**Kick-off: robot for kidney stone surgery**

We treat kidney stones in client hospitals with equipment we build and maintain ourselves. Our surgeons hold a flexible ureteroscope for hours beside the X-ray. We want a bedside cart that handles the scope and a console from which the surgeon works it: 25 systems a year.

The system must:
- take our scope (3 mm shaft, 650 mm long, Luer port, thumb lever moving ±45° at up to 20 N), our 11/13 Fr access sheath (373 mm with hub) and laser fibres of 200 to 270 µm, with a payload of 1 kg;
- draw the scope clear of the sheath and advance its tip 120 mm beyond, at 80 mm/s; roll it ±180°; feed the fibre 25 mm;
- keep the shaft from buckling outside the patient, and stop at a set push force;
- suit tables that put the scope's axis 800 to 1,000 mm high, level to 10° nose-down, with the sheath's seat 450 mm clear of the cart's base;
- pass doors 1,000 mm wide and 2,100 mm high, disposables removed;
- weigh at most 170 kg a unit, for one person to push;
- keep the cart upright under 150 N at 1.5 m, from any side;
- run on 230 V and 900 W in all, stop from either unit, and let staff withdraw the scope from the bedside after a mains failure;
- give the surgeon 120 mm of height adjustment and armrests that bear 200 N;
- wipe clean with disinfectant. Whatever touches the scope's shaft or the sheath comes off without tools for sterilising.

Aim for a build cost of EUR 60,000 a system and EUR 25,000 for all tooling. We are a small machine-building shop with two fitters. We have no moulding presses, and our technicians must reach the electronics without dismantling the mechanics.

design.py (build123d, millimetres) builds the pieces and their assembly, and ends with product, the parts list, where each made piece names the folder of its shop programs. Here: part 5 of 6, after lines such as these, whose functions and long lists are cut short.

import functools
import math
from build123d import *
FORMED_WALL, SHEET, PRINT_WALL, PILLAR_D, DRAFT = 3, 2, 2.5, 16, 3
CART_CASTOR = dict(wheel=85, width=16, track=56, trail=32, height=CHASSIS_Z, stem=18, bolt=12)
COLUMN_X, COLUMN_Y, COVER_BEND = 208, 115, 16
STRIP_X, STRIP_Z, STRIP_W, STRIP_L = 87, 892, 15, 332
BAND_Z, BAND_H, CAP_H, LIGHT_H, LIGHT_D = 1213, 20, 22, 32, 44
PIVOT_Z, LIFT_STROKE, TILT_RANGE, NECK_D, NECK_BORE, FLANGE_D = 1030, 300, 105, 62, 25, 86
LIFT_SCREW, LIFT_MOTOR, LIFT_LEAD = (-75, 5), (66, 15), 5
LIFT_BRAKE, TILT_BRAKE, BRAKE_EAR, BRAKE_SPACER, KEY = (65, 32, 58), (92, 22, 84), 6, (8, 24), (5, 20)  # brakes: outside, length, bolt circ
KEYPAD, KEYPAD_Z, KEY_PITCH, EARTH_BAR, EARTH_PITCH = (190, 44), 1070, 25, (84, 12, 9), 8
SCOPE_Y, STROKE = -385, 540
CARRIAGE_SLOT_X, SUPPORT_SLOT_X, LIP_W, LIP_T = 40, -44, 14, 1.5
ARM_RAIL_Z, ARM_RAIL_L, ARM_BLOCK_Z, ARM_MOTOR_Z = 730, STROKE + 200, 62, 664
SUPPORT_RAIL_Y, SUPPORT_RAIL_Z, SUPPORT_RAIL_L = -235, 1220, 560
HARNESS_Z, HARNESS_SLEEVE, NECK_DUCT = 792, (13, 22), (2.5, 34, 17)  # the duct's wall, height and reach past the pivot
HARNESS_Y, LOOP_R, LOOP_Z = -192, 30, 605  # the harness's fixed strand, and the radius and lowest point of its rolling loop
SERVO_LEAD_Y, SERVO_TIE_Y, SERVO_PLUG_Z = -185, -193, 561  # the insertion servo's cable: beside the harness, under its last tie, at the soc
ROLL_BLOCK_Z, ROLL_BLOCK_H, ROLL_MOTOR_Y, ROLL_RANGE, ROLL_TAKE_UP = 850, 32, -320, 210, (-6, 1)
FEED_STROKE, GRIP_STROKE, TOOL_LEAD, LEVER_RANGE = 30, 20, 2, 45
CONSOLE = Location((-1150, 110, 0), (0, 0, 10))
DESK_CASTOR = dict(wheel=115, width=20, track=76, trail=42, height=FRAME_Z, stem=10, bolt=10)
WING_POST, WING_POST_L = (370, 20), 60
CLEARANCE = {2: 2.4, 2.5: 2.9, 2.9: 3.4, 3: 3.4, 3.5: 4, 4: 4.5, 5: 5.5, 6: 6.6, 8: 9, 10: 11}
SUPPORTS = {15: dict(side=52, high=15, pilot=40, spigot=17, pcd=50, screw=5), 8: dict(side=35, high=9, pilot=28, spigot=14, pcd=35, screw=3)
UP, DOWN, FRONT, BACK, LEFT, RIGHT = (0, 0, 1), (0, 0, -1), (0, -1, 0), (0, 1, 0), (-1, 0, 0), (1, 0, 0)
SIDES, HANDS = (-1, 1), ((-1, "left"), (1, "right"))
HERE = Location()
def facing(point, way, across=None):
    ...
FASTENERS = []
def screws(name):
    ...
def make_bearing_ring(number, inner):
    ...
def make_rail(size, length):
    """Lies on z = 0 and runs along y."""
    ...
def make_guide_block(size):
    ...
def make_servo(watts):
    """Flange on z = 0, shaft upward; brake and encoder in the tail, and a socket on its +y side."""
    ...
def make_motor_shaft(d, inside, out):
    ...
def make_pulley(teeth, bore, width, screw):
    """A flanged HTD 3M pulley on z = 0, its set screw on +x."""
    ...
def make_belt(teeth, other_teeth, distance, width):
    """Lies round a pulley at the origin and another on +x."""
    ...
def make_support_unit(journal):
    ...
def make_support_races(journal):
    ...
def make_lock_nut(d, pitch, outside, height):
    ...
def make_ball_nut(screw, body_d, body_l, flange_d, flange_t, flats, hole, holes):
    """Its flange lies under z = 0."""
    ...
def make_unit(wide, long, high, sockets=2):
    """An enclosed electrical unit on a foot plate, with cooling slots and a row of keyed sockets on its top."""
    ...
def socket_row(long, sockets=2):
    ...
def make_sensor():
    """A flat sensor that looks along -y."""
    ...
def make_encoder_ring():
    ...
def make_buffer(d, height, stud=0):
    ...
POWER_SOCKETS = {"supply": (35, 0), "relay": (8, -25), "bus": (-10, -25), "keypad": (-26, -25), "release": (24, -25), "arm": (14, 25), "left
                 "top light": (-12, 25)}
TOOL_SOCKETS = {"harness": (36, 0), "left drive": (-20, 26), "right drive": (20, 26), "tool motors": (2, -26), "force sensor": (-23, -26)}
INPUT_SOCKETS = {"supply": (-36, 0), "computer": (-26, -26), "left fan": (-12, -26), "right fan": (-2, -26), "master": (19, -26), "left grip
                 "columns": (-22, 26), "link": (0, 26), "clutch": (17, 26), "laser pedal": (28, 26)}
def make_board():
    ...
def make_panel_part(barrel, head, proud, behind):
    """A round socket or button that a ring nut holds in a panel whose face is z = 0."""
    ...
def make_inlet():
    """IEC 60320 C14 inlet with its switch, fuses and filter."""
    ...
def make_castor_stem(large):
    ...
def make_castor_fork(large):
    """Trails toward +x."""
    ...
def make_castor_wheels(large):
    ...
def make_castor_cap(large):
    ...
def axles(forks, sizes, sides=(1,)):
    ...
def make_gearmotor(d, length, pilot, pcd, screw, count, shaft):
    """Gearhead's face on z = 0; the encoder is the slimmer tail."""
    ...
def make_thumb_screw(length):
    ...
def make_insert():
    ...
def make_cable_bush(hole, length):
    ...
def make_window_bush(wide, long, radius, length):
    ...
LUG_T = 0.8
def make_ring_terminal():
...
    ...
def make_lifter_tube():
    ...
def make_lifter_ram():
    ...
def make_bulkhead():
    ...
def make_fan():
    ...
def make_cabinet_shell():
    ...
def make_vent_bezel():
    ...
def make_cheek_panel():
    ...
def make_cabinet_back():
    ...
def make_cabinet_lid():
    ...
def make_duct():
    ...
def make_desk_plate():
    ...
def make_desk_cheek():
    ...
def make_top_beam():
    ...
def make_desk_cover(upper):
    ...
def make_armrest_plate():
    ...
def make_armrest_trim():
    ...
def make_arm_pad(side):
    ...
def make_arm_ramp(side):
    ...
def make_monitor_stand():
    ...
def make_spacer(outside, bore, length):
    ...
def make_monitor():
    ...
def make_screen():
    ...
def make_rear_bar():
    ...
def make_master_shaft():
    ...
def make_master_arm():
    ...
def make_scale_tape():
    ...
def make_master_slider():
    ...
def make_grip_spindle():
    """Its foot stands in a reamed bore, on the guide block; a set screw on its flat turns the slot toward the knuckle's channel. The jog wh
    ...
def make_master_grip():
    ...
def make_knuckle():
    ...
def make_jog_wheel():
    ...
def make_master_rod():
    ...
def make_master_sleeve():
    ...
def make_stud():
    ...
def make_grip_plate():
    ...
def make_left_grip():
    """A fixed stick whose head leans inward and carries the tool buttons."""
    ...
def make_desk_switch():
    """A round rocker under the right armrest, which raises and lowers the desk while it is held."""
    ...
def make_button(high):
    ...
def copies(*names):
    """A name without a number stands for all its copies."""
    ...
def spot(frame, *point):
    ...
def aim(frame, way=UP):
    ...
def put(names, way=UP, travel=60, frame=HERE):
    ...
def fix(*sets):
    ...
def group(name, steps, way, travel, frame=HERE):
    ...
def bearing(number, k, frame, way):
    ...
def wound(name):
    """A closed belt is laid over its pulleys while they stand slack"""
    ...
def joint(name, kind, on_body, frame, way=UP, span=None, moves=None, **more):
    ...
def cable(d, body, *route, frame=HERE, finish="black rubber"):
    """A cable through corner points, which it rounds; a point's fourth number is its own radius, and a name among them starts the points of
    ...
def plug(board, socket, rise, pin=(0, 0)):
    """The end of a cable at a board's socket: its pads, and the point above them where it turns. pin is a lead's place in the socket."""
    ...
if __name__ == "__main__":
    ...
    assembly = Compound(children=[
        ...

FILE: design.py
        DOOR_AT * make_column_door(),  # Column door-1
        COLUMN_BACK_AT * make_column_back(),  # Column back-1
        *[at * make_light_strip() for at in STRIPS_AT],  # Light strip
        *[at * make_led_bar() for at in [strip * Pos(0, 0, -3) for strip in STRIPS_AT] + [BAND_AT * Pos(0, 23 - COLUMN_Y, BAND_H + 2) * Rot(0, 0, 90)]],  # LED bar
        *[at * make_slot_seal() for at in SEALS_AT],  # Slot seal
        BAND_AT * make_top_band(),  # Top band-1
        BAND_AT * Pos(0, 0, BAND_H) * make_top_cap(),  # Top cap-1
        BAND_AT * Pos(0, 0, BAND_H) * make_top_light(),  # Top light-1
        BRACKET_AT * make_handle_bracket(),  # Handle bracket-1
        HANDLE_AT * make_push_handle(),  # Push handle-1
        *[at * make_inlet() for at in [CART_INLET_AT, DESK_INLET_AT]],  # Mains inlet
        *[at * make_panel_part(22, 14, 8, 24) for at in [CART_LINK_AT, DESK_LINK_AT]],  # Link socket
        *[at * make_panel_part(22, 38, 28, 34) for at in [CART_STOP_AT, DESK_STOP_AT]],  # Stop button
        RELEASE_AT * make_panel_part(22, 20, 12, 34),  # Release button-1
        KEYPAD_AT * make_keypad(),  # Keypad-1
        VIDEO_AT * make_panel_part(22, 14, 12, 24),  # Video socket-1
        LASER_AT * make_panel_part(22, 16, 8, 24),  # Laser socket-1
        EARTH_BAR_AT * make_earth_bar(),  # Earth bar-1
        *[at * make_lock_nut(22, 1, 29, 5) for at in RING_NUTS_AT],  # Ring nut
        *[at * make_clinch_nut(3) for at in behind(CART_INLET_SCREWS, DESK_INLET_SCREWS)],  # Inlet nut
        *[place * Pos(0, 0, -SHEET) * make_earth_stud() for place in EARTH_STUDS_AT],  # Earth stud
        *[at * make_ring_terminal() for at in [*EARTH_STUDS_AT, PANEL_EARTH_AT]],  # Earth terminal
        *[place * Pos(0, 0, LUG_T) * make_earth_nut() for place in EARTH_STUDS_AT],  # Earth nut
        # --- arm
        SPINE_AT * make_spine(),  # Spine-1
        CHEEKS_AT[0] * make_arm_cheek(-1),  # Left arm cheek-1
        CHEEKS_AT[1] * make_arm_cheek(1),  # Right arm cheek-1
        ARM_RAIL_AT * make_rail(15, ARM_RAIL_L),  # Arm rail-1
        *[at * make_dowel(*RAIL_DOWEL) for at in RAIL_DOWELS_AT],  # Rail dowel
        *[at * make_guide_block(15) for at in ARM_BLOCKS_AT],  # Arm block
        MOTOR_STAND_AT * make_screw_stand("motor"),  # Motor stand-1
        THRUST_STAND_AT * make_screw_stand("thrust"),  # Thrust stand-1
        TAIL_STAND_AT * make_screw_stand("tail"),  # Tail stand-1
        ARM_MOTOR_AT * make_servo(100),  # Servo 100-1
        ARM_MOTOR_AT * make_motor_shaft(8, 30, 25),  # Servo 100 rotor-1
        COUPLING_AT * make_coupling(),  # Coupling-1
        ARM_SCREW_AT * make_insertion_screw(),  # Insertion screw-1
        ARM_NUT_AT * make_ball_nut(12, 24, 30, 42, 8, 30, CLEARANCE[4], ARM_NUT_HOLES),  # Insertion nut-1
        ARM_SCREW_AT * make_support_unit(8),  # Arm support-1
        ARM_SCREW_AT * make_support_races(8),  # Arm support races-1
        ARM_SCREW_AT * Pos(0, 0, -SUPPORTS[8]["spigot"] - 6.5) * make_lock_nut(8, 1, 12.6, 6.5),  # Arm lock nut-1
        TAIL_BEARING_AT * make_bearing_ring(608, False),  # Bearing 608 outer-1
        TAIL_BEARING_AT * make_bearing_ring(608, True),  # Bearing 608 inner-1
        SCREW_DRAG_AT * make_screw_drag(),  # Screw drag-1
        SCREW_DRAG_AT * make_drag_hub(),  # Drag hub-1
        *[at * make_buffer(8, ARM_BUFFER_H) for at in ARM_BUFFERS_AT],  # Arm buffer
        SADDLE_AT * make_saddle(),  # Saddle-1
        LUG_AT * make_rope_lug(),  # Rope lug-1
        *[at * make_rope_adjuster() for at in ADJUSTERS_AT],  # Rope adjuster
        GUARDS_AT["lower"] * make_harness_guard("lower"),  # Harness guard-1
        GUARDS_AT["upper"] * make_harness_guard("upper"),  # Upper harness guard-1
        NECK_DUCT_AT * make_neck_duct(),  # Neck duct-1
        *[at * make_drum() for at in DRUMS_AT],  # Stepped drum
        *[at * make_drum_stand() for at in DRUM_STANDS_AT],  # Drum stand
        *[at * make_bearing_ring(688, False) for at in DRUM_BEARINGS_AT],  # Bearing 688 outer
        *[at * make_bearing_ring(688, True) for at in DRUM_BEARINGS_AT],  # Bearing 688 inner
        SUPPORT_RAIL_AT * make_rail(9, SUPPORT_RAIL_L),  # Support rail-1
        *[at * make_guide_block(9) for at in SUPPORT_BLOCKS_AT],  # Support block
        *[at * make_support_slider() for at in SLIDERS_AT],  # Support slider
        ANCHOR_AT * make_holder_anchor(),  # Holder anchor-1
        ARM_COVER_AT * make_arm_cover(),  # Arm cover-1
        *[at * make_clinch_nut(3) for at in LIP_NUTS_AT],  # Lip nut
        REAR_CAP_AT * make_arm_cap(False),  # Rear cap-1
        TIP_CAP_AT * make_arm_cap(True),  # Tip cap-1
        *[at * make_lip("carriage") for at in LIPS_AT["carriage"]],  # Carriage lip
        *[at * make_lip("support") for at in LIPS_AT["support"]],  # Support lip
        *[at * make_lip("cap") for at in LIPS_AT["cap"]],  # Cap lip
        *[at * make_arm_seal("carriage") for at in ARM_SEALS_AT["carriage"]],  # Carriage seal
        *[at * make_arm_seal("support") for at in ARM_SEALS_AT["support"]],  # Support seal
        *[at * make_arm_seal("cap") for at in ARM_SEALS_AT["cap"]],  # Cap seal
        LINKS_AT[0] * make_link(0),  # First link-1
        LINKS_AT[1] * make_link(1),  # Second link-1
        LINKS_AT[2] * make_link(2),  # Third link-1
        LINKS_AT[3] * make_link(3),  # Fourth link-1
        LINKS_AT[4] * make_sheath_holder(),  # Sheath holder-1
        SHEATH_INSERT_AT * make_insert(),  # Holder insert-1
        *[at * make_thumb_screw(16) for at in [SHEATH_KNOB_AT, *CLAMP_KNOBS_AT]],  # Thumb screw
        SHEATH_AT * make_sheath(),  # Access sheath-1
        # --- carriage and head
        CARRIAGE_AT * make_carriage_plate(),  # Carriage plate-1
        HARNESS_BUSH_AT * make_harness_bush(),  # Harness bush-1
        ROLL_AT * make_roll_block(),  # Roll block-1
        ROLL_SPACER_AT * make_roll_spacer(),  # Roll spacer-1
        *[at * make_bearing_ring(6805, False) for at in ROLL_BEARINGS_AT],  # Bearing 6805 outer
        *[at * make_bearing_ring(6805, True) for at in ROLL_BEARINGS_AT],  # Bearing 6805 inner
        ROLL_AT * make_roll_shaft(),  # Roll shaft-1
        ROLL_NUT_AT * make_lock_nut(25, 1, 34, 7),  # Roll lock nut-1
        *[at * make_encoder_ring() for at in [ROLL_RING_AT, YAW_RING_AT, TWIST_RING_AT]],  # Encoder ring
        *[at * make_sensor() for at in [ROLL_READER_AT, YAW_READER_AT, TWIST_READER_AT, SLIDE_READER_AT]],  # Encoder head

        ROLL_MOTOR_AT * make_gearmotor(*ROLL_MOTOR),  # Roll motor-1
        ROLL_MOTOR_AT * make_motor_shaft(6, 10, 20),  # Roll motor shaft-1
        ROLL_MOTOR_AT * make_roll_motor_plate(),  # Roll motor plate-1
        ROLL_PINION_AT * make_pulley(24, 6, ROLL_PULLEY_W, 4),  # Roll pinion-1
        ROLL_PULLEY_AT * make_pulley(72, 28, ROLL_PULLEY_W, 4),  # Roll pulley-1
        ROLL_BELT_AT * make_belt(72, 24, ROLL_SPAN, 9),  # Roll belt-1
        *[at * make_unit(*SMALL_DRIVE) for at in SMALL_DRIVES_AT],  # Small drive
        TOOL_BOARD_AT * make_board(),  # Tool board-1
        CARRIAGE_AT * make_carriage_housing(),  # Carriage housing-1
        BOX_LID_AT * make_carriage_lid(),  # Carriage lid-1
        SENSOR_AT * make_force_sensor(),  # Force sensor-1
        HEAD_AT * make_v_ring(),  # V ring-1
        HEAD_AT * make_roll_boss(),  # Roll boss-1
        HEAD_AT * make_head_plate(),  # Head plate-1
        HEAD_AT * make_head_shell(),  # Head shell-1
        HEAD_AT * make_head_hood(),  # Head hood-1
        LEVER_MOTOR_AT * make_gearmotor(*LEVER_MOTOR),  # Lever motor-1
        LEVER_MOTOR_AT * make_motor_shaft(6, 10, 19),  # Lever motor shaft-1
        HUB_AT * make_lever_fork(),  # Lever coupler-1
        HUB_AT * make_scope_coupler(),  # Scope coupler-1
        CLAMP_AT * make_scope_clamp(),  # Scope clamp-1
        HEAD_AT * make_scope_handle(),  # Ureteroscope-1
        HEAD_AT * make_scope_shaft(),  # Scope shaft-1
        HUB_AT * make_scope_lever(),  # Scope lever-1
        TOOL_AT * make_tool_base(),  # Tool base-1
        TOOL_AT * Pos(-TOOL_AXIS_X, -42) * make_cable_bush(9, TOOL_BASE_T),  # Tool bush-1
        TOOL_RAIL_AT * make_rail(7, TOOL_RAIL_L),  # Tool rail-1
        *[at * make_guide_block(7) for at in [FEED_AT, GRIP_AT]],  # Tool block
        FEED_MOTOR_AT * make_tool_motor_stand(True),  # Feed motor stand-1
        GRIP_MOTOR_AT * make_tool_motor_stand(False),  # Grip motor stand-1
        *[at * make_gearmotor(*TOOL_MOTOR) for at in [FEED_MOTOR_AT, GRIP_MOTOR_AT]],  # Tool motor
        FEED_MOTOR_AT * make_lead_screw(FEED_STROKE + 24),  # Feed screw-1
        GRIP_MOTOR_AT * make_lead_screw(GRIP_STROKE + 24),  # Grip screw-1
        *[at * make_lead_nut() for at in [FEED_NUT_AT, GRIP_NUT_AT]],  # Lead nut
        *[at * make_screw_collar() for at in COLLARS_AT],  # Screw collar
        FEED_AT * make_feed_carriage(),  # Feed carriage-1
        GRIP_AT * make_grip_carriage(),  # Grip carriage-1
        FEED_AT * make_tool_bracket(),  # Tool bracket-1
        FIBRE_HOLDER_AT * make_fibre_holder(),  # Fibre holder-1
        *[at * make_insert() for at in [FIBRE_HOLDER_AT * Pos(0, KNOB_Y, KNOB_BOSS), GRIP_AT * Pos(0, 0, WIRE_BOSS)]],  # Fibre insert
        *[at * make_fibre_knob() for at in [FIBRE_KNOB_AT, WIRE_KNOB_AT]],  # Fibre knob
        *[at * make_capillary() for at in CAPILLARIES_AT],  # Capillary tube
        TOOL_AT * make_guide_post(),  # Guide post-1
        HEAD_AT * make_guide_hose(),  # Guide hose-1
        GRIP_AT * make_wire_driver(),  # Wire driver-1
        *[at * make_tool_housing() for at in TOOL_HOUSINGS_AT],  # Tool housing
        # --- console
        FRAME_AT * make_console_chassis(),  # Console chassis-1
        *[at * make_side_skirt() for at in SKIRTS_AT],  # Side skirt
        *[at * make_fascia() for at in FASCIAS_AT],  # Fascia
        *[at * make_castor_stem(True) for at in DESK_FORKS],  # Console castor stem
        *[at * make_castor_fork(True) for at in DESK_FORKS],  # Console castor fork
        *[at * make_castor_wheels(True) for at in axles(DESK_FORKS, DESK_CASTOR)],  # Console castor wheels
        *[at * make_castor_cap(True) for at in axles(DESK_FORKS, DESK_CASTOR, SIDES)],  # Console castor cap
        *[at_console(*p, FRAME_TOP) * make_pillar(DECK_PILLAR_L) for p in DECK_PILLARS],  # Deck pillar
        *[at * make_pillar(WING_POST_L) for at in WING_POSTS_AT],  # Wing post
        WINGS_AT * make_wing_cover(),  # Wing cover-1
        TRAY_AT * make_pedal_tray(),  # Pedal tray-1
        *[at * make_tray_gusset() for at in GUSSETS_AT],  # Tray gusset
        DIVIDER_AT * make_pedal_divider(),  # Pedal divider-1
        PEDALS_AT[CLUTCH] * make_pedal_base(*CLUTCH),  # Clutch base-1
        PEDALS_AT[CLUTCH] * make_pedal_treadle(*CLUTCH),  # Clutch treadle-1
        PEDALS_AT[LASER_PEDAL] * make_pedal_base(*LASER_PEDAL),  # Laser pedal base-1
        PEDALS_AT[LASER_PEDAL] * make_pedal_treadle(*LASER_PEDAL),  # Laser pedal treadle-1
        *[at * make_lifter_tube() for at in LIFTERS_AT],  # Lifting column
        *[at * make_lifter_ram() for at in LIFTERS_AT],  # Lifting ram
        BULKHEAD_AT * make_bulkhead(),  # Bulkhead-1
        COMPUTER_AT * make_unit(*COMPUTER),  # Computer-1
        CONSOLE_SUPPLY_AT * make_unit(*CONSOLE_SUPPLY),  # Console supply-1
        COLUMN_CONTROL_AT * make_unit(*COLUMN_CONTROL),  # Column controller-1
        INPUT_BOARD_AT * make_board(),  # Input board-1
        *[at * make_fan() for at in FANS_AT],  # Fan
        *[at * make_hex_nut(4, 7, 3.2) for at in FAN_NUTS_AT],  # Fan nut
        *[at * make_clinch_nut(3) for at in BULKHEAD_NUTS_AT],  # Bulkhead nut
        *[at * make_clinch_nut(4) for at in behind(LID_SCREWS)],  # Lid nut
        *[at * make_window_bush(*BULKHEAD_WINDOW, SHEET) for at in BULKHEAD_WINDOWS_AT],  # Bulkhead bush
        SHELL_AT * make_cabinet_shell(),  # Cabinet shell-1
        *[at * make_vent_bezel() for at in BEZELS_AT],  # Vent bezel
        *[at * make_pillar(SHELL_BOSS_L) for at in SHELL_BOSSES_AT],  # Shell boss
        SHELL_AT * make_cabinet_back(),  # Cabinet back-1
        LID_AT * make_cabinet_lid(),  # Cabinet lid-1
        DUCT_AT * make_duct(),  # Cable duct-1
        DESK_AT * make_desk_plate(),  # Desk plate-1
        *[at * make_desk_cheek() for at in DESK_CHEEKS_AT],  # Desk cheek
        BEAM_AT * make_top_beam(),  # Top beam-1
        SEAM_AT * make_desk_cover(False),  # Desk tub-1
        *[at * make_cheek_panel() for at in CHEEK_PANELS_AT],  # Cheek panel
        SEAM_AT * make_desk_cover(True),  # Bridge-1
        ARMREST_AT * make_armrest_plate(),  # Armrest plate-1
        TRIM_AT * make_armrest_trim(),  # Armrest trim-1
        PAD_AT * make_arm_pad(-1),  # Left arm pad-1
        PAD_AT * make_arm_pad(1),  # Right arm pad-1
        PAD_AT * make_arm_ramp(-1),  # Left arm ramp-1
        PAD_AT * make_arm_ramp(1),  # Right arm ramp-1
        STAND_AT * make_monitor_stand(),  # Monitor stand-1
        *[at * make_spacer(SPACER_D, 6.4, FORMED_WALL) for at in SPACERS_AT],  # Spacer
        MONITOR_AT * make_monitor(),  # Monitor-1
        MONITOR_AT * make_screen(),  # Screen-1
        BAR_AT * make_rear_bar(),  # Rear bar-1
        MASTER_AT * make_master_shaft(),  # Master shaft-1
        *[at * make_bearing_ring(6001, False) for at in MASTER_BEARINGS_AT],  # Bearing 6001 outer
        *[at * make_bearing_ring(6001, True) for at in MASTER_BEARINGS_AT],  # Bearing 6001 inner
        MASTER_ARM_AT * make_master_arm(),  # Master arm-1
        *[at * make_dowel(10, 24) for at in YAW_STOPS_AT],  # Yaw stop pin
        *[at * make_dowel(4, 20) for at in SLIDE_STOPS_AT],  # Slide stop pin
        MASTER_RAIL_AT * make_rail(12, MASTER_RAIL_L),  # Master rail-1
        MASTER_BLOCK_AT * make_guide_block(12),  # Master block-1
        MASTER_BLOCK_AT * make_scale_tape(),  # Scale tape-1
        MASTER_BLOCK_AT * make_master_slider(),  # Master slider-1
        SPINDLE_AT * make_grip_spindle(),  # Grip spindle-1
        *[at * make_bearing_ring(6801, False) for at in GRIP_BEARINGS_AT],  # Bearing 6801 outer
        *[at * make_bearing_ring(6801, True) for at in GRIP_BEARINGS_AT],  # Bearing 6801 inner
        SPINDLE_AT * make_master_grip(),  # Master grip-1
        KNUCKLE_AT * make_knuckle(),  # Knuckle-1
        KNUCKLE_AT * facing((15, 14, -2), RIGHT) * make_jog_wheel(),  # Jog wheel-1
        ROD_AT * make_master_rod(),  # Master rod-1
        SLEEVE_AT * make_master_sleeve(),  # Master sleeve-1
        SLEEVE_AT * Pos(0, 0, 20) * make_stud(),  # Sleeve stud-1
        LEFT_GRIP_AT * make_grip_plate(),  # Grip plate-1
        LEFT_GRIP_AT * facing((0, 0, -6), DOWN) * make_cable_bush(11, 6),  # Grip bush-1
        LEFT_GRIP_AT * make_left_grip(),  # Left grip-1
        DESK_SWITCH_AT * make_desk_switch(),  # Desk switch-1
        *[at * make_button(6) for at in GRIP_BUTTONS_AT],  # Tool button
        TRIGGER_AT * make_button(22),  # Basket trigger-1
        # --- screws
        *screws("Button screw M3x5"),  # Button screw M3x5
        *screws("Button screw M3x6"),  # Button screw M3x6
        *screws("Button screw M3x8"),  # Button screw M3x8
        *screws("Button screw M3x10"),  # Button screw M3x10
        *screws("Button screw M4x6"),  # Button screw M4x6
        *screws("Button screw M4x8"),  # Button screw M4x8
        *screws("Button screw M4x10"),  # Button screw M4x10
        *screws("Button screw M4x12"),  # Button screw M4x12
        *screws("Button screw M4x20"),  # Button screw M4x20
        *screws("Button screw M5x12"),  # Button screw M5x12
        *screws("Button screw M5x16"),  # Button screw M5x16
        *screws("Cap screw M2x6"),  # Cap screw M2x6
        *screws("Cap screw M2x8"),  # Cap screw M2x8
        *screws("Cap screw M2x12"),  # Cap screw M2x12
        *screws("Cap screw M2x16"),  # Cap screw M2x16
        *screws("Cap screw M3x5"),  # Cap screw M3x5
        *screws("Cap screw M3x6"),  # Cap screw M3x6
        *screws("Cap screw M3x8"),  # Cap screw M3x8
        *screws("Cap screw M3x10"),  # Cap screw M3x10
        *screws("Cap screw M3x12"),  # Cap screw M3x12
        *screws("Cap screw M3x16"),  # Cap screw M3x16
        *screws("Cap screw M3x40"),  # Cap screw M3x40
        *screws("Cap screw M4x12"),  # Cap screw M4x12
        *screws("Cap screw M4x16"),  # Cap screw M4x16
        *screws("Cap screw M4x20"),  # Cap screw M4x20
        *screws("Cap screw M4x35"),  # Cap screw M4x35
        *screws("Cap screw M4x40"),  # Cap screw M4x40
        *screws("Cap screw M5x10"),  # Cap screw M5x10
        *screws("Cap screw M5x16"),  # Cap screw M5x16
        *screws("Cap screw M5x20"),  # Cap screw M5x20
        *screws("Cap screw M5x25"),  # Cap screw M5x25
        *screws("Cap screw M5x30"),  # Cap screw M5x30
        *screws("Cap screw M5x35"),  # Cap screw M5x35
        *screws("Cap screw M6x12"),  # Cap screw M6x12
        *screws("Cap screw M6x20"),  # Cap screw M6x20
        *screws("Cap screw M6x25"),  # Cap screw M6x25
        *screws("Cap screw M6x30"),  # Cap screw M6x30
        *screws("Cap screw M8x25"),  # Cap screw M8x25
        *screws("Cap screw M8x30"),  # Cap screw M8x30
        *screws("Cap screw M8x40"),  # Cap screw M8x40
        *screws("Cap screw M10x80"),  # Cap screw M10x80
        *screws("Countersunk screw M3x10"),  # Countersunk screw M3x10
        *screws("Countersunk screw M3x12"),  # Countersunk screw M3x12
        *screws("Countersunk screw M3x16"),  # Countersunk screw M3x16
        *screws("Countersunk screw M4x12"),  # Countersunk screw M4x12
        *screws("Countersunk screw M4x16"),  # Countersunk screw M4x16
        *screws("Countersunk screw M4x20"),  # Countersunk screw M4x20
        *screws("Countersunk screw M5x25"),  # Countersunk screw M5x25
        *screws("Countersunk screw M6x25"),  # Countersunk screw M6x25
        *screws("Countersunk screw M8x30"),  # Countersunk screw M8x30
        *screws("Set screw M3x4"),  # Set screw M3x4
        *screws("Set screw M4x5"),  # Set screw M4x5
        *screws("Set screw M4x8"),  # Set screw M4x8
        *screws("Set screw M6x10"),  # Set screw M6x10
        *screws("Set screw M6x12"),  # Set screw M6x12
        *screws("Link knob M3x10"),  # Link knob M3x10
        *screws("Tapping screw 2.9x6.5"),  # Tapping screw 2.9x6.5
        *screws("Tapping screw 2.9x9.5"),  # Tapping screw 2.9x9.5
        *screws("Tapping screw 3.5x19"),  # Tapping screw 3.5x19
    ])

    bodies = {
        "cart": ["Cart chassis", "Apron", "Belly pan", "Ballast plate", "Base pillar", "Left base cover", "Right base cover", "Cart castor stem", "Post", "Shelf", "Crown plate", "Lift rail", "Lift support",
            "Bearing 6202 outer", "Servo 200-1", "Lift motor nut", "Lift belt", "Lift buffer", "Limit sensor-1", "Limit sensor-2", "Panel ledge", "Electronics panel",
            "Panel bush", "Left cable clip", "Right cable clip", "Supply 48 V", "Supply 24 V", "Servo drive", "Safety relay", "Backup battery", "Power board", "Standoff-1",
            "Standoff-2", "Standoff-3", "Standoff-4", "Lower column cover", "Middle column cover", "Upper column cover", "Column door", "Column back", "Light strip", "LED bar",
            "Slot seal", "Top band", "Top cap", "Top light", "Handle bracket", "Push handle", "Mains inlet-1", "Link socket-1", "Stop button-1", "Ring nut-1", "Ring nut-2",
            "Inlet nut-1", "Inlet nut-2", *[f"Earth {part}-{k}" for part in ("stud", "terminal", "nut") for k in range(1, 6)], "Earth terminal-9", "Earth bar", "Step post",
            *copies("Step pad")[:4], "Post dowel", "Support riser", "Lift brake", "Release button", "Ring nut-5", "Keypad"],
        "slide": ["Lift block", "Lift nut", "Servo 200-2", "Lift slide", "Nut bracket", "Tilt motor mount", "Tilt gear case", "Tilt belt", "Tilt brake", "Brake spacer"],
        "lift screw": ["Lift screw", "Lift support races", "Lift lock nut", "Bearing 6202 inner", "Lift pulley", "Lift brake hub", "Brake key"],
        "lift rotor": ["Servo 200 rotor-1", "Motor pulley-1"],
        "tilt rotor": ["Servo 200 rotor-2", "Motor pulley-2"],
        "arm": ["Limit sensor-3", "Limit sensor-4", "Tilt gear output", "Tilt hub", "Spine", "Left arm cheek", "Right arm cheek", "Arm rail", "Motor stand", "Thrust stand",
            "Tail stand", "Screw drag", "Servo 100", "Arm support", "Bearing 608 outer", "Arm buffer", "Harness guard", "Drum stand", "Bearing 688 outer", "Support rail", "Holder anchor",
            "Arm cover", "Lip nut", "Rear cap", "Tip cap", "Carriage lip", "Support lip", "Cap lip", "Sheath holder", "Holder insert", "Thumb screw-1", "Access sheath",
            "Rail dowel", "Upper harness guard", "Neck duct", "Carriage seal", "Support seal", "Cap seal"],
        "wave generator": ["Wave generator", "Tilt pulley", "Tilt brake hub"],
        "carriage": ["Standoff-5", "Standoff-6", "Standoff-7", "Standoff-8", "Arm block", "Insertion nut", "Saddle", "Rope lug", "Rope adjuster-5", "Carriage plate", "Harness bush",
            "Roll block", "Roll spacer", "Bearing 6805 outer", "Encoder head-1", "Roll motor", "Roll belt", "Small drive", "Tool board", "Carriage housing", "Carriage lid", "Roll motor plate"],
        "console": ["Standoff-9", "Standoff-10", "Standoff-11", "Standoff-12", "Mains inlet-2", "Link socket-2", "Ring nut-3", "Inlet nut-3", "Inlet nut-4",
            *[f"Earth {part}-{k}" for part in ("stud", "terminal", "nut") for k in range(6, 9)], "Console chassis", "Side skirt", "Fascia", "Console castor stem", "Deck pillar",
            "Wing cover", "Pedal tray", "Tray gusset", "Pedal divider", "Clutch base", "Laser pedal base", "Lifting column", "Bulkhead", "Computer", "Console supply",
            "Input board", "Fan", "Fan nut", "Bulkhead nut", "Lid nut", "Bulkhead bush", "Cabinet shell", "Shell boss", "Cabinet back", "Cabinet lid", "Wing post", "Step pad-5", "Step pad-6",
            "Column controller", "Video socket", "Laser socket", "Ring nut-6", "Ring nut-7", "Vent bezel"],
        "desk": ["Stop button-2", "Ring nut-4", "Encoder head-2", "Lifting ram", "Cable duct", "Desk plate", "Desk cheek", "Top beam", "Desk tub", "Bridge", "Armrest plate",
            "Armrest trim", "Left arm pad", "Right arm pad", "Left arm ramp", "Right arm ramp", "Monitor stand", "Spacer", "Monitor", "Screen", "Rear bar", "Bearing 6001 outer",
            "Yaw stop pin", "Grip plate", "Grip bush", "Left grip", "Tool button", "Basket trigger", "Cheek panel", "Desk switch"],
        "insertion screw": ["Servo 100 rotor", "Coupling", "Insertion screw", "Arm support races", "Arm lock nut", "Bearing 608 inner", "Drag hub"],
        "support 4": ["Rope adjuster-1", "Support block-4", "Support slider-4", "Fourth link"],
        "support 3": ["Rope adjuster-2", "Support block-3", "Support slider-3", "Third link"],
        "support 2": ["Rope adjuster-3", "Support block-2", "Support slider-2", "Second link"],
        "support 1": ["Rope adjuster-4", "Support block-1", "Support slider-1", "First link"],
        "drum 1": ["Stepped drum-1", "Bearing 688 inner-1", "Bearing 688 inner-2"],
        "drum 2": ["Stepped drum-2", "Bearing 688 inner-3", "Bearing 688 inner-4"],
        "head": ["Thumb screw-2", "Thumb screw-3", "Bearing 6805 inner", "Roll shaft", "Roll lock nut", "Encoder ring-1", "Roll pulley", "Force sensor", "V ring", "Roll boss",
            "Head plate", "Head shell", "Head hood", "Lever motor", "Scope coupler", "Scope clamp", "Ureteroscope", "Scope shaft", "Tool base", "Tool bush", "Tool rail",
            "Feed motor stand", "Tool motor-1", "Tool housing", "Guide post", "Guide hose"],
        "master arm": ["Encoder ring-2", "Master shaft", "Bearing 6001 inner", "Master arm", "Slide stop pin", "Master rail", "Scale tape", "Master sleeve", "Sleeve stud"],
        "master grip": ["Encoder ring-3", "Bearing 6801 outer", "Master grip"],
        "master slider": ["Encoder head-3", "Encoder head-4", "Master block", "Master slider", "Grip spindle", "Bearing 6801 inner", "Knuckle", "Jog wheel", "Master rod"],
        "roll rotor": ["Roll motor shaft", "Roll pinion"],
        "lever": ["Lever motor shaft", "Lever coupler"],
        "scope lever": ["Scope lever"],
        "feed": ["Tool block-1", "Grip motor stand", "Tool motor-2", "Lead nut-1", "Feed carriage", "Tool bracket", "Fibre holder", "Fibre insert-1", "Fibre knob-1", "Capillary tube-1"],
        "grip": ["Tool block-2", "Lead nut-2", "Grip carriage", "Wire driver", "Fibre insert-2", "Fibre knob-2", "Capillary tube-2"],
        "feed screw": ["Feed screw", "Screw collar-2"],
        "grip screw": ["Grip screw", "Screw collar-1"],
        "clutch": ["Clutch treadle"],
        "laser pedal": ["Laser pedal treadle"],
    }
    castors = []
    for unit, forks, sizes in (("cart", CART_FORKS, CART_CASTOR), ("console", DESK_FORKS, DESK_CASTOR)):
        for k, (fork, axle) in enumerate(zip(forks, axles(forks, sizes)), 1):
            part = f"{unit.title()} castor"
            bodies[f"{unit} fork {k}"] = [f"{part} fork-{k}"]
            bodies[f"{unit} wheel {k}"] = [f"{part} wheels-{k}", f"{part} cap-{2 * k - 1}", f"{part} cap-{2 * k}"]
            castors += [joint(f"{unit} fork {k}", "hinge", unit, fork), joint(f"{unit} wheel {k}", "hinge", f"{unit} fork {k}", axle)]

    bodies = {name: copies(*names) + [copy for s in FASTENERS if s.body == name for copy in s.copies] for name, names in bodies.items()}

    def castor_step(unit):
        return put(", ".join(f"{unit} castor {part}" for part in ("stem", "fork", "wheels", "cap")), DOWN, 140)

    def earth_point(k, way, frame=HERE):
        return [put(f"Earth stud-{k}", [-v for v in way], 15, frame), put(f"Earth terminal-{k}", way, 15, frame), put(f"Earth nut-{k}", way, 15, frame)]

    cart_order = [
        put("Cart chassis"), put("Apron", DOWN, 70), put("Base pillar, Step post"), *fix(PILLAR_SCREWS, STEP_POST_SCREWS),
        *group("left post", [put("Post-1"), put("Post dowel-1", DOWN, 25), put("Post dowel-3", UP, 25)], UP, 60),
        *group("right post", [put("Post-2"), put("Post dowel-2", DOWN, 25), put("Post dowel-4", UP, 25)], UP, 60), *fix(POST_SCREWS),
        put("Ballast plate-1", UP, 130), put("Ballast plate-2", UP, 130), put("Ballast plate-3", UP, 130), *fix(BALLAST_SCREWS), put(", ".join(copies("Step pad")[:4]), UP, 20),
        put("Belly pan", DOWN, 110), *fix(PAN_SCREWS), castor_step("Cart"), put("Left base cover, Right base cover", UP, 1120), *fix(BASE_SCREWS),
        put("Limit sensor-1, Limit sensor-2", LEFT, 30), *fix(LIFT_SENSOR_SCREWS), put("Lift rail", FRONT), *fix(LIFT_RAIL_SCREWS), put("Lift block", UP, 300),
        put("Left cable clip", RIGHT, 30), put("Right cable clip", LEFT, 30), put("Earth bar", RIGHT, 30), *fix(*CLIP_SCREWS, EARTH_BAR_SCREWS),
        *group("lift drive", [
            put("Shelf"), put("Servo 200-1, Servo 200 rotor-1"), *fix(LIFT_MOTOR_SCREWS), put("Lift motor nut", DOWN, 15), put("Motor pulley-1", DOWN), *fix(LIFT_PINION_SCREW),
            put("Support riser"), put("Lift support, Lift support races"), *fix(LIFT_SUPPORT_SCREWS), put("Lift screw, Lift nut", UP, 170), put("Lift lock nut", DOWN), put("Lift pulley", DOWN),
            *fix(LIFT_PULLEY_SCREW), wound("Lift belt"), put("Nut bracket", UP, 280), *fix(LIFT_NUT_SCREWS), put("Lift buffer-1"), put("Brake key", LEFT, 10)], FRONT, 400),
        *group("tilt drive", [
            put("Lift slide"), put("Tilt gear case, Tilt gear output, Wave generator", FRONT), *fix(GEAR_SCREWS), put("Tilt pulley", BACK), *fix(TILT_PULLEY_SCREW),
            *group("tilt motor", [put("Tilt motor mount"), put("Servo 200-2, Servo 200 rotor-2", BACK), *fix(TILT_MOTOR_SCREWS), put("Motor pulley-2", FRONT), *fix(TILT_PINION_SCREW)], BACK, 60),
            *fix(MOUNT_SCREWS), wound("Tilt belt"), put("Brake spacer", BACK, 40), put("Tilt brake, Tilt brake hub", BACK, 40), *fix(TILT_BRAKE_SCREWS)], FRONT, 400),
        *fix(*SHELF_SCREWS, SLIDE_SCREWS, NUT_BRACKET_SCREWS),
        *group("crown", [put("Crown plate"), bearing(6202, 1, HERE, DOWN), put("Lift brake, Lift brake hub", DOWN, 40), *fix(LIFT_BRAKE_SCREWS), put("Lift buffer-2", DOWN)], UP, 60), *fix(CROWN_SCREWS),
        put("Panel ledge", FRONT, 30), *fix(LEDGE_SCREWS), *group("lower cover", [put("Lower column cover"), *earth_point(2, FRONT)], UP, 1000),
        *group("middle cover", [put("Middle column cover"), put("Light strip", BACK, 30), put("LED bar-1, LED bar-2", BACK, 30), *earth_point(3, FRONT)], UP, 720),
        *group("upper cover", [put("Upper column cover"), *earth_point(4, FRONT)], UP, 170),
        *[{"put": names, "path": [[0, 0, 150], [0, 300, 0]]} for names in (copies("Backup battery"), BATTERY_SCREWS.copies)],  # through the door
        *group("electronics", [
            put("Electronics panel"), put("Panel bush", BACK, 10), put("Supply 48 V, Supply 24 V", FRONT), *fix(*SUPPLY_SCREWS), put("Standoff-1, Standoff-2, Standoff-3, Standoff-4", BACK),
            put("Power board", BACK), *fix(POWER_BOARD_SCREWS), put("Servo drive, Safety relay, Earth terminal-9", BACK), *fix(*DRIVE_SCREWS, PANEL_EARTH_SCREW)], BACK, 400), *fix(PANEL_SCREWS),
        *group("column back", [put("Column back"), *earth_point(5, FRONT), put("Stop button-1, Release button, Keypad", BACK), put("Ring nut-2, Ring nut-5", FRONT)], BACK, 220), *fix(COLUMN_BACK_SCREWS),
        *group("door", [
            put("Column door"), put("Inlet nut-1, Inlet nut-2", FRONT), *earth_point(1, FRONT), put("Mains inlet-1, Link socket-1", BACK), put("Ring nut-1", FRONT), *fix(CART_INLET_SCREWS)], BACK, 220),
        *fix(DOOR_SCREWS),
        *group("top", [put("Top band"), put("LED bar-3"), put("Top light"), put("Top cap")], UP, 40), *fix(BAND_SCREWS),
        *group("handle", [put("Push handle"), put("Handle bracket", FRONT, 300), *fix(HANDLE_SCREWS)], BACK, 300), *fix(BRACKET_SCREWS),
        put("Tilt hub", FRONT, 70), *fix(FLANGE_SCREWS), put("Slot seal-1", RIGHT), put("Slot seal-2", LEFT)]

    arm_order = [
        *group("arm", [
            put("Spine"), put("Rail dowel", FRONT, 15), put("Arm rail", FRONT), *fix(ARM_RAIL_SCREWS), put("Arm block", UP, 1200), put("Limit sensor-3, Limit sensor-4", FRONT), *fix(ARM_SENSOR_SCREWS),
            put("Harness guard, Upper harness guard", FRONT, 90), *fix(*GUARD_SCREWS.values()),
            *group("insertion drive", [
                put("Insertion screw, Insertion nut"), put("Saddle", UP, 710), *fix(ARM_NUT_SCREWS), put("Rope lug", LEFT), *fix(LUG_SCREWS), put("Rope adjuster-5", UP, 15),
                *group("thrust bearing", [put("Thrust stand"), put("Arm support, Arm support races"), *fix(ARM_SUPPORT_SCREWS), put("Arm buffer-1")], DOWN, 70),
                put("Arm lock nut", DOWN), put("Coupling", DOWN),
                *group("insertion motor", [put("Motor stand"), put("Servo 100, Servo 100 rotor", DOWN), *fix(ARM_MOTOR_SCREWS)], DOWN, 40), *fix(COUPLING_SCREWS),
                *group("tail bearing", [put("Tail stand"), bearing(608, 1, HERE, DOWN), put("Arm buffer-2", DOWN)], UP, 40),
                put("Screw drag, Drag hub", UP, 30), *fix(SCREW_DRAG_SCREWS)], FRONT, 80),
            *fix(STAND_SCREWS, SADDLE_SCREWS),
            *group("spacing gear", [
                put("Left arm cheek"), put("Support rail", RIGHT), *fix(SUPPORT_RAIL_SCREWS), put("Support block", UP, 700), put("Support slider", RIGHT), *fix(*SLIDER_SCREWS),
                put("Rope adjuster-1, Rope adjuster-2, Rope adjuster-3, Rope adjuster-4", UP, 15),
                put("Holder anchor", RIGHT), *fix(ANCHOR_SCREWS), bearing(688, 1, HERE, RIGHT), bearing(688, 3, HERE, RIGHT), put("Stepped drum", RIGHT),
                *[step for k in (1, 2) for step in group(f"drum stand {k}", [put(f"Drum stand-{k}"), bearing(688, 2 * k, HERE, LEFT)], RIGHT, 30)]], LEFT, 120),
            put("Right arm cheek", RIGHT), *fix(*CHEEK_SCREWS, DRUM_STAND_SCREWS)], FRONT, 150), *fix(NECK_SCREWS), put("Neck duct", FRONT, 100), *fix(NECK_DUCT_SCREWS),
        *group("arm cover", [put("Arm cover"), put("Lip nut", BACK, 10), *[put(f"Carriage seal-{k}, Support seal-{k}", BACK, 10) for k in (1, 2)]], FRONT, 130), put("Rear cap", DOWN, 85),
        *group("tip cap", [put("Tip cap"), put("Cap seal-1", BACK, 15), put("Cap seal-2", BACK, 15)], UP, 190), *fix(*ARM_COVER_SCREWS, *CAP_SCREWS[0], *CAP_SCREWS[1], FACE_SCREWS),
        put("Carriage lip, Support lip, Cap lip", FRONT), *fix(*LIP_SCREWS.values()),
        *group("carriage", [
            put("Roll block"), put("Roll spacer"), *fix(*ROLL_SPACER_SCREWS), bearing(6805, 2, HERE, UP),
            *group("roll motor", [put("Roll motor plate"), put("Roll motor, Roll motor shaft", DOWN), *fix(ROLL_MOTOR_SCREWS), put("Roll pinion"), *fix(ROLL_PINION_SCREW)], UP, 140),
            *group("roll shaft", [put("Roll shaft"), put("Roll pulley", DOWN, 70), *fix(ROLL_PULLEY_SCREW)], UP, 70),
            put("Bearing 6805 outer-1, Bearing 6805 inner-1", DOWN, 30), wound("Roll belt"), *fix(ROLL_PLATE_SCREWS),
            put("Encoder ring-1", DOWN), put("Roll lock nut", DOWN), put("Encoder head-1", DOWN, 120), *fix(ROLL_READER_SCREWS), put("Carriage plate", BACK), *fix(ROLL_BLOCK_SCREWS),
            put("Harness bush", FRONT, 25),
            put("Standoff-5, Standoff-6, Standoff-7, Standoff-8", FRONT, 140), put("Tool board", FRONT, 140), *fix(TOOL_BOARD_SCREWS)], FRONT, 40),
        *fix(BLADE_SCREWS), put("Small drive-1", LEFT), put("Small drive-2", RIGHT), *fix(SMALL_DRIVE_SCREWS), put("Carriage lid"), *fix(BOX_LID_SCREWS),
        put("Force sensor"), *fix(SENSOR_SCREWS), put("V ring"),
        *group("head frame", [put("Roll boss"), put("Head plate"), *fix(HEAD_PLATE_SCREWS), put("Lever motor, Lever motor shaft", RIGHT), *fix(LEVER_MOTOR_SCREWS)], UP, 40), *fix(BOSS_SCREWS),
        put("Head hood", LEFT, 90), *fix(HOOD_SCREWS), put("Lever coupler", LEFT), *fix(FORK_SCREW), put("Scope coupler", LEFT), *fix(COUPLER_SCREWS), put("Head shell", RIGHT), *fix(SHELL_SCREWS),
        *group("tool base", [
            put("Tool base"), put("Tool bush", UP, 10, TOOL_AT), put("Tool rail", UP, 30, TOOL_AT), *fix(TOOL_RAIL_SCREWS), put("Tool block", BACK, 130, TOOL_AT),
            put("Feed motor stand", UP, 30, TOOL_AT), *fix(FEED_STAND_SCREWS), put("Tool motor-1, Feed screw", FRONT, 110, TOOL_AT), *fix(FEED_MOTOR_SCREWS)], UP, 40, TOOL_AT), *fix(TOOL_BASE_SCREWS),
        put("Grip carriage", RIGHT, 60, TOOL_AT), *group("wire driver", [put("Wire driver"), put("Fibre insert-2", UP, 15, TOOL_AT)], UP, 40, TOOL_AT), *fix(GRIP_SCREWS),
        *group("grip drive", [
            put("Feed carriage"), put("Grip motor stand", UP, 30, TOOL_AT), *fix(GRIP_STAND_SCREWS), put("Tool motor-2, Grip screw", BACK, 90, TOOL_AT), *fix(GRIP_MOTOR_SCREWS),
            put("Lead nut-2", FRONT, 40, TOOL_AT), put("Screw collar-1", FRONT, 10, TOOL_AT)], BACK, 130, TOOL_AT),
        put("Tool bracket", UP, 40, TOOL_AT), put("Lead nut-1", BACK, 90, TOOL_AT), put("Screw collar-2", BACK, 10, TOOL_AT), *fix(FEED_SCREWS, FEED_NUT_SCREWS, GRIP_NUT_SCREWS),
        put("Tool housing", UP, 50, TOOL_AT), *fix(*TOOL_HOUSING_SCREWS),
        put("Carriage housing", FRONT, 170), *fix(*BOX_SCREWS),  # after the head's leads are plugged in
        *group("fibre holder", [put("Fibre holder"), put("Fibre insert-1", UP, 15, TOOL_AT), put("Fibre knob-1", UP, 15, TOOL_AT), put("Capillary tube-1", BACK, 25, TOOL_AT)], UP, 40, TOOL_AT),
        put("Capillary tube-2", FRONT, 60, TOOL_AT), put("Fibre knob-2", UP, 15, TOOL_AT), put("Guide post", BACK, 20, TOOL_AT), *fix(GUIDE_POST_SCREWS),
        *[step for k, name in enumerate(("First link", "Second link", "Third link", "Fourth link")) for step in (put(name, FRONT, 40), *fix(LINK_SCREWS[k]))],
        *group("sheath holder", [put("Sheath holder"), put("Holder insert", RIGHT)], FRONT, 40), *fix(LINK_SCREWS[4]), put("Access sheath"), put("Thumb screw-1", RIGHT),
        put("Ureteroscope, Scope lever", LEFT, 90), {"put": copies("Scope shaft"), "in_place": "threaded"}, put("Scope clamp", LEFT), put("Thumb screw-2, Thumb screw-3", LEFT),
        {"put": copies("Guide hose"), "in_place": "threaded"}]

    def console_put(names, way=UP, travel=60):
        return put(names, way, travel, CONSOLE)

    console_order = group("console", [
        put("Console chassis"), put("Side skirt, Fascia", UP, 90), castor_step("Console"), put("Deck pillar, Wing post"), *fix(DECK_PILLAR_SCREWS, WING_POST_SCREWS),
        put("Step pad-5, Step pad-6", UP, 20),
        *group("pedals", [
            put("Pedal tray"), console_put("Tray gusset, Pedal divider", FRONT, 270), console_put("Clutch base, Clutch treadle", FRONT, 270), console_put("Laser pedal base, Laser pedal treadle", FRONT, 270),
            *fix(*PEDAL_SCREWS.values())], DOWN, 140), *fix(TRAY_SCREWS),
        put("Wing cover", UP, 120), *fix(DECK_SCREWS), put("Lifting column, Lifting ram", UP, 120), *fix(LIFTER_SCREWS),
        *group("computer rack", [
            put("Bulkhead"), console_put("Bulkhead nut-1, Bulkhead nut-2, Bulkhead bush", BACK, 10), console_put(", ".join(copies("Bulkhead nut")[2:]), FRONT, 10), put("Lid nut", DOWN, 10),
            *earth_point(7, BACK, CONSOLE), *earth_point(8, BACK, CONSOLE), console_put("Computer, Fan", FRONT), console_put("Console supply, Column controller", BACK), *fix(*COMPUTER_SCREWS, FAN_SCREWS), console_put("Fan nut", BACK, 15),
            console_put("Standoff-9, Standoff-10, Standoff-11, Standoff-12", BACK), console_put("Input board", BACK), *fix(INPUT_BOARD_SCREWS)], UP, 650), *fix(BULKHEAD_SCREWS),
        *group("cabinet front", [put("Cabinet shell"), console_put("Shell boss", BACK, 100), console_put("Vent bezel", FRONT, 10)], FRONT, 300, CONSOLE), *fix(SHELL_BOSS_SCREWS), put("Cabinet lid", UP, 80), *fix(LID_SCREWS),
        *group("cabinet back", [
            put("Cabinet back"), console_put("Inlet nut-3, Inlet nut-4", FRONT), *earth_point(6, FRONT, CONSOLE), console_put("Mains inlet-2, Link socket-2, Video socket, Laser socket", BACK),
            console_put("Ring nut-3, Ring nut-6, Ring nut-7", FRONT),
            *fix(DESK_INLET_SCREWS)], BACK, 260, CONSOLE), *fix(*REAR_COVER_SCREWS),
        *group("desk", [
            put("Desk plate"), bearing(6001, 1, HERE, UP), put("Yaw stop pin"), put("Desk cheek"), *fix(DESK_CHEEK_SCREWS), put("Cable duct", DOWN), *fix(DUCT_SCREWS),
            put("Desk tub", DOWN, 400), *fix(TUB_SCREWS), put("Cheek panel", UP, 15, CHEEK_PANELS_AT[0]), *fix(CHEEK_PANEL_SCREWS),
            *group("master arm", [
                put("Master arm"), put("Master rail"), *fix(MASTER_RAIL_SCREWS), console_put("Master block", FRONT), put("Slide stop pin"), console_put("Scale tape", LEFT)], FRONT, 200, CONSOLE),
            put("Master shaft", UP, 320), *fix(MASTER_ARM_SCREW)], UP, 240), *fix(DESK_SCREWS),
        console_put("Armrest plate", FRONT, 240), *fix(ARMREST_SCREWS), put("Encoder ring-2"),
        *group("beam", [put("Top beam"), bearing(6001, 2, HERE, DOWN), put("Encoder head-2", DOWN), *fix(YAW_READER_SCREWS)], UP, 40), *fix(BEAM_SCREWS),
        *group("bridge", [put("Bridge"), put("Stop button-2", UP, 50, DESK_STOP_AT), put("Ring nut-4", DOWN, 40, DESK_STOP_AT)], UP, 190), put("Spacer", UP, 10),
        *group("sleeve", [put("Master sleeve"), console_put("Sleeve stud", BACK)], FRONT, 160, CONSOLE),
        *group("hand control", [put("Master slider"), put("Encoder head-4", DOWN), *fix(MASTER_READER_SCREWS[1])], UP, 110), *fix(MASTER_SLIDER_SCREWS),
        put("Encoder head-3"), *fix(MASTER_READER_SCREWS[0]),
        *group("twist grip", [put("Master grip"), put("Grip spindle", UP, 190), put("Encoder ring-3", DOWN), bearing(6801, 1, HERE, DOWN), bearing(6801, 2, HERE, UP)], UP, 190), *fix(SPINDLE_SCREW),
        put("Knuckle"), *fix(KNUCKLE_SCREW), console_put("Master rod", FRONT, 320), console_put("Jog wheel", RIGHT),
        *group("left grip", [put("Left grip"), console_put("Tool button", FRONT), console_put("Basket trigger", RIGHT), put("Grip plate", DOWN), *fix(LEFT_GRIP_SCREWS)], DOWN, 210), *fix(GRIP_PLATE_SCREWS),
        put("Grip bush", DOWN, 10), put("Desk switch", DOWN, 25),
        put("Armrest trim", UP, 220), put("Left arm pad, Right arm pad, Left arm ramp, Right arm ramp", UP, 220),
        put("Monitor stand"), *fix(STAND_SCREWS_TOP), console_put("Monitor, Screen", FRONT), *fix(VESA_SCREWS), put("Rear bar", UP, 100), *fix(BAR_SCREWS)], BACK, 400, CONSOLE)

    # Supply rails
    #   Cart mains, 100-240 V 4 to 9 A: inlet (switch, fuses, filter) -> 48 V supply. Earth: inlet -> bar on the frame -> panel, door, back and each cover.
    #   48 V 12.5 A, backed by the 48 V battery: -> three servo drives (20 A peak) and the 24 V converter. So all axes run on after a mains failure.
    #   24 V 10 A: -> power board, which fuses the arm's harness (7 A, on 10 A plugs), the lights (1 A), and relay, drive logic, brakes and keypad (3 A).
    #   Console mains, 100-240 V 2 to 5 A: inlet -> 24 V 18 A supply -> computer (which feeds the monitor), column controller (own 10 A fuse) and input board (2 A fuse; 5 V for the encoders).
    # Loads and signals
    #   Lift, tilt and insertion servos with brakes and encoders: servo drives 1, 2 and 3, one hybrid cable each; limit sensors: their drive's inputs.
    #   Lift screw's brake and tilt gear's brake, with their encoders: second brake output and second encoder input of drives 1 and 2, which drop both brakes if the encoders disagree.
    #   Roll and lever motors with multi-turn absolute encoders, roll read head: the two small drives in the carriage. The roll motor's brake falls when its drive is stopped.
    #   Feed and grip motors with encoders, force sensor: tool board, through the roll shaft. Both slides find their zero on the screws' collars, at a low current, before a tool is fitted.
    #   Stop buttons: two contacts of each to the safety relay (the console's through input board and link). The relay has a safe-torque-off lead to each servo drive, which lets its brakes fall,
    #     and switches SAFE_1 and SAFE_2 for the small drives and the tool motors. The third contacts of both buttons lie in series,
    #     through link, input board and the console button's leads, and drop the column controller's motor relay.
    #   Bedside keypad: power board, on the fieldbus. Release button: while held, it puts 24 V straight on the insertion brake, also after a stop, and the carriage is pushed back by hand.
    #   Lifting columns, motors and Hall sensors: column controller, which keeps them level and backs off from an obstacle; it takes its orders from the desk switch and the bus,
    #     which bars the switch while lift or tilt runs.
    #   Video socket (from the scope's camera unit): computer. Laser pedal: one pole to the input board, the other, potential-free, to the socket for the laser's foot switch lead.
    #   Light bars: power board. Fans, clutch, read heads, jog wheel and buttons: input board.
    def power(socket, rise):
        return plug(POWER_BOARD_AT, POWER_SOCKETS[socket], rise)

    def tool(socket, rise):
        return plug(TOOL_BOARD_AT, TOOL_SOCKETS[socket], rise)

    def inputs(socket, rise, pin=(0, 0)):
        return plug(CONSOLE.inverse() * INPUT_BOARD_AT, INPUT_SOCKETS[socket], rise, pin)

    def earth(body, *route, frame=HERE):
        return cable(2.5, body, *route, frame=frame, finish="#7fb030 plastic")

    def bar(way, drop):
        """Into a clamp of the earth bar, from below."""
        return [spot(EARTH_BAR_AT, (way - 3) * EARTH_PITCH, y, EARTH_BAR[2] / 2) for y in (-drop, 0)]

    def unit(place, size, socket, rise, pin=0):
        """Out of a unit's socket, straight through the plug, to the point where the cable turns."""
        return [spot(place, pin, socket_row(size[1], *size[3:])[socket], size[2] + z) for z in (0, rise)]

    def drive(axis, socket, rise, pin=0):
        return unit(DRIVES_AT[list(DRIVE_X).index(axis)], DRIVE, ("motor", "torque off", "bus", "power").index(socket), rise, pin)

    def relay(socket, rise, pin=0):
        return unit(RELAY_AT, RELAY, ("cart stop", "console stop", "insertion", "tilt", "lift", "supply").index(socket), rise, pin)

    def control(socket, rise):
        return unit(CONSOLE.inverse() * COLUMN_CONTROL_AT, COLUMN_CONTROL, ("stop", "switch", "bus", "supply", "right", "left").index(socket), rise)

    def lug(terminal):
        return [spot(terminal, x, 0, 2) for x in (14, 26)]

    cart_cables = [
        cable(5, "cart", (-74, 77, 497), (-74, 30, 497), (26, 30, 483), (26, -95, 482), (-62, -95, 475), (-62, -69, 475)),  # mains to the 48 V supply
        earth("cart", (-80, 77, 505), (-80, 56, 505), *bar(6, 30)),  # from the inlet
        earth("cart", *lug(DOOR_EARTH_AT), (-98, 96, 490), *bar(5, 42)),  # to the door
        earth("cart", *lug(PANEL_EARTH_AT), (-100, -14, 485), *bar(0, 36)),  # to the panel and the supplies' cases
        earth("cart", *lug(COVER_EARTH_AT["lower"]), (-170, 58, 480), *bar(4, 48)),  # to the covers

        earth("cart", *lug(COVER_EARTH_AT["middle"]), (-162, 50, 540), (-162, 50, 480), *bar(3, 48)),
        earth("cart", *lug(COVER_EARTH_AT["upper"]), (-178, 42, 1090), (-178, 42, 480), *bar(2, 48)),
        earth("cart", *lug(COLUMN_BACK_EARTH_AT), (-100, 60, 1135), (-186, 34, 1125), (-186, 34, 480), *bar(1, 48)),  # to the column's back
        cable(5, "cart", (-62, -69, 295), (-62, -95, 295), (24, -95, 288), (24, 98, 288), *drive("lift", "power", 44, 3)[::-1], finish="red plastic"),  # 48 V
        *[cable(d, "cart", *drive(first, socket, rise, -3), *drive(second, socket, rise, 3)[::-1], finish=colour) for first, second in (("lift", "tilt"), ("tilt", "insertion"))
          for d, socket, rise, colour in ((5, "power", 44, "red plastic"), (3, "bus", 38, "black rubber"))],  # 48 V, and 24 V with the fieldbus, from drive to drive
        cable(4, "cart", (-57, -69, 295), (-57, -86, 295), (68, -86, 440), (68, -59, 440), finish="red plastic"),  # 48 V to the converter
        cable(4, "cart", *power("supply", 48), (80, 40, 288), (80, -85, 288), (71, -85, 330), (71, -59, 330), finish="red plastic"),  # 24 V to the power board
        cable(4, "cart", (75, 40, 196), (75, 40, 240), (58, 30, 288), (58, -103, 288), (-67, -103, 295), (-67, -69, 295), finish="red plastic"),  # battery to the 48 V supply
        cable(3, "cart", *power("relay", 104), *relay("supply", 37)[::-1]),  # 24 V to the relay, and its switched lines back
        cable(3, "cart", *power("bus", 114), *drive("lift", "bus", 52, 3)[::-1]),  # 24 V and fieldbus to the drives
        *[cable(3, "cart", *relay(axis, 34 + 4 * k), *drive(axis, "torque off", 39 + 4 * k)[::-1], finish="yellow plastic") for k, axis in enumerate(DRIVE_X)],  # safe torque off, to each drive
        *[cable(3, "cart", (0, 83, 1140 - k), (0, 62, 1140 - k), (88 - k, 62, 1140 - k), (88 - k, 109, 1100), (88 - k, 109, 470), *relay("cart stop", 50, 2 - k)[::-1], finish="yellow plastic")
          for k in (0, 4)],  # the cart's stop button to the relay, two channels
        cable(3, "cart", (0, 83, 1132), (0, 62, 1132), (80, 62, 1132), (80, 109, 1100), (80, 109, 600), (80, 96, 575), (-9, 96, 575), (-9, 96, 540), (-9, 60, 522), (-9, 60, 504),
              (-9, 93, 504), finish="yellow plastic"),  # its third contact to the link socket, for the desk's columns
        *[cable(3, "cart", (-6, 93, 497 + k), (-6, 72, 497 + k), (12 + k, 72, 478), (12 + k, 104, 466), *relay("console stop", 45, k)[::-1], finish="yellow plastic")
          for k in (-2, 2)],  # the console's stop button, from the link socket to the relay, two channels
        cable(3, "cart", (-12, 93, 497), (-12, 72, 497), (-28, 72, 470), (-28, 108, 470), (-28, 108, 385), *drive("insertion", "bus", 54, -3)[::-1]),  # fieldbus and its common from the link socket
        cable(3, "cart", (56, 109, KEYPAD_Z), (56, 86, KEYPAD_Z), (74, 86, 1030), (74, 109, 980), (74, 109, 420), *power("keypad", 110)[::-1]),  # keypad
        *[cable(2, "cart", (-60, 83, 1150 + k), (-60, 56, 1150 + k), (94 + k, 56, 1150 + k), (94 + k, 111, 1100), (94 + k, 111, 474 + k), *end[::-1], finish="red plastic")
          for k, end in ((0, power("release", 100)), (3, drive("insertion", "motor", 57, 4)))],  # 24 V to the release button, and on to the insertion brake's cores
        cable(5, "cart", *drive("lift", "motor", 46), (66, 103, 520), (66, 103, 651), (66, 55, 651)),  # lift servo
        cable(3, "cart", spot(LIFT_BRAKE_AT, 0, LIFT_BRAKE[0] / 2 + 8, 17), (LIFT_SCREW[0], 66, 1195), (-40, 50, 1190), (100, 50, 1190), (100, 110, 1150), (100, 110, 484),
              *drive("lift", "motor", 54, 4)[::-1]),  # lift screw's brake and encoder
        cable(5, "cart", *drive("tilt", "motor", 46), (-40, 103, 540), (-113.7, 100.5, 610), (-113.7, 100.5, 700), "slide", (-100, 102, 1050), (-62, 83, 1050), (-62, 83, 930),
              (-40, 83, 930)),  # tilt servo, with cores for the gear's brake
        cable(3, "slide", (-40, 77, 930), (-54, 77, 930), (-54, 60, 985), *[spot(TILT_BRAKE_AT, 21, -20, TILT_BRAKE[1] + z) for z in (30, 8)]),  # on to the gear's brake and encoder
        cable(5, "cart", *drive("insertion", "motor", 46), (-113.7, 105.5, 560), (-113.7, 105.5, 700), "slide", (-110, 102, 1110), (-5, 40, 1110), (-5, 40, PIVOT_Z - 4), (-5, -30, PIVOT_Z - 4),
              "arm", (7, -150, PIVOT_Z - 5), (7, SERVO_LEAD_Y, PIVOT_Z - 5), (11, SERVO_LEAD_Y, 960), (11, SERVO_LEAD_Y, LOOP_Z + 20), (11, SERVO_TIE_Y, LOOP_Z), (11, SERVO_TIE_Y, SERVO_PLUG_Z),
              (15, -225, SERVO_PLUG_Z)),  # insertion servo, by an angled plug, with cores for the limit sensors
        *[cable(2, "arm", (15, -225, 568 + k), (15, -196 - k, 568 + k), (68, -196 - k, 600 + k), (68, -196 - k, z), (66, SPINE_FACE - 8, z))
          for k, z in zip((0, 4), (place.position.Z for place in ARM_SENSORS_AT))],  # on to the limit sensors
        cable(7, "cart", *power("arm", 111), (115.2, 103, 520), (115.2, 103, 700), "slide", (104, 99, 1110), (6, 26, 1110), (6, 26, PIVOT_Z + 4),
              (6, -30, PIVOT_Z + 4), "arm", (7, -150, PIVOT_Z + 4), (7, HARNESS_Y, PIVOT_Z + 4), (10, HARNESS_Y, 960),
              "carriage", (10, HARNESS_Y, LOOP_Z, LOOP_R), (10, LOOP_Y, LOOP_Z, LOOP_R), (10, LOOP_Y, 650), (10, -262, 695),
              (CARRIAGE_SLOT_X, -262, 748), (CARRIAGE_SLOT_X, -262, HARNESS_Z), (CARRIAGE_SLOT_X, -330, HARNESS_Z), *tool("harness", 34)[::-1], finish="grey plastic"),  # 24 V, fieldbus and stop lines to the carriage: chain cable for bends of 4 d
        cable(3, "cart", *power("right light", 38), (78, 30, 482), (78, -92, 482), (STRIP_X, -96, 560), (STRIP_X, -96, 740), (STRIP_X, -108, 740)),  # right light strip
        cable(3, "cart", *power("left light", 30), (86, 22, 482), (86, -102, 482), (-STRIP_X, -102, 560), (-STRIP_X, -96, 740), (-STRIP_X, -108, 740)),  # left light strip
        cable(3, "cart", *power("top light", 24), (93, 16, 482), (93, -84, 482), (165, -92, 560), (165, -79, 1190), (165, -83, 1246), (150, -92, 1236)),  # top light
        *[cable(3, "cart", (116, -10, z), (116, 14, z), (105, 92, z), (105, 92, 490), (20, 100, 470), *drive("lift", "motor", 40, -4)[::-1]) for z in LIFT_SENSOR_Z],  # lift limit sensors
        *[cable(3, "carriage", *tool(f"{side} drive", 54), (s * 47, -350, 832), (s * 47, -334, 832)) for s, side in HANDS],  # small drives
        cable(3, "carriage", (-47, -334, 868), (-47, -348, 868), (-30, -362, 800), (-14, -345, 735), (0, ROLL_MOTOR_Y, 735), (0, ROLL_MOTOR_Y, 752)),  # roll motor and its brake
        cable(2, "carriage", (0, -353, 846), (0, -343, 846), (-36, -343, 836), (-44, -343, 832), (-44, -334, 832)),  # roll read head
        # In the roll shaft the head's leads are loose, fine-stranded cores that twist with it; they are drawn as three cables
        cable(3, "carriage", (47, -334, 868), (47, -350, 868), (40, -370, 790), (3, SCOPE_Y, 790), (3, SCOPE_Y, 825), "head", (3, SCOPE_Y, 975), (56, SCOPE_Y + 10, 985),
              (56, SCOPE_Y + 10, 1047)),  # lever motor
        cable(4, "carriage", *tool("tool motors", 89), (-3, SCOPE_Y, 800), "head", (-3, SCOPE_Y, 955), spot(TOOL_AT, -TOOL_AXIS_X, -42, -28), spot(TOOL_AT, -TOOL_AXIS_X, -42, 12)),  # tool motors
        cable(2, "carriage", *tool("force sensor", 74), (0, SCOPE_Y + 4, 790), (0, SCOPE_Y + 4, 820), "head", (0, SCOPE_Y + 4, 905), (0, SCOPE_Y + 7, 915)),  # force sensor
        *[cable(1, "head", (-TOOL_AXIS_X + 3, -46, 12.5 + k), (-TOOL_AXIS_X + 3, -56, 6.5 + k), (-TOOL_AXIS_X + 3, -66.6, 1 + k), (28, -66.6, 1 + k), (35.5, -56, 1 + k), "feed", (35.5, -30, 4 + k), (35.5, 30, 4 + k),
                (25, 32, 19 + k), (25, 22, 19 + k), frame=TOOL_AT, finish=colour) for k, colour in ((0, "red plastic"), (1.1, "black plastic"))],  # on to the grip motor, behind the rail's end
        {"d": FIBRE_D, "finish": "blue plastic", "through": [["feed", spot(FIBRE_HOLDER_AT, 0, KNOB_Y + 3, FIBRE_Z), aim(TOOL_AT, BACK)],
            *[["head", spot(HEAD_AT, *(guide_bend() @ (k / 6))), aim(HERE, guide_bend() % (k / 6))] for k in range(7)],
            ["head", spot(HEAD_AT * PORT, 0, 0, 2), aim(PORT, DOWN)]]},  # laser fibre, in its guide; its run to the laser, and the scope's video lead, are unplugged
    ]

    def console_cable(d, body, *route, **more):
        return cable(d, body, *route, frame=CONSOLE, **more)

    console_cables = [
        console_cable(5, "console", (-190, 725, 310), (-190, 606, 310)),  # mains
        earth("console", *lug(CONSOLE.inverse() * MAINS_EARTH_AT), (-250, 620, 318), (-198, 700, 322), (-198, 725, 322), frame=CONSOLE),  # from the inlet to the bulkhead, the supply's case and the chassis
        earth("console", *lug(CONSOLE.inverse() * BACK_EARTH_AT), (-262, 600, 372), *lug(CONSOLE.inverse() * BULKHEAD_EARTH_AT)[::-1], frame=CONSOLE),  # on to the back
        console_cable(5, "console", (-187, 606, 450), (-187, 632, 450), (-190, 632, 600), (-190, 520, 600), (-150, 438, 530), (-3, 438, 495), (-3, 459, 495), finish="red plastic"),  # 24 V to the computer
        console_cable(4, "console", (-193, 606, 450), (-193, 625, 450), *inputs("supply", 56)[::-1], finish="red plastic"),  # 24 V to the input board
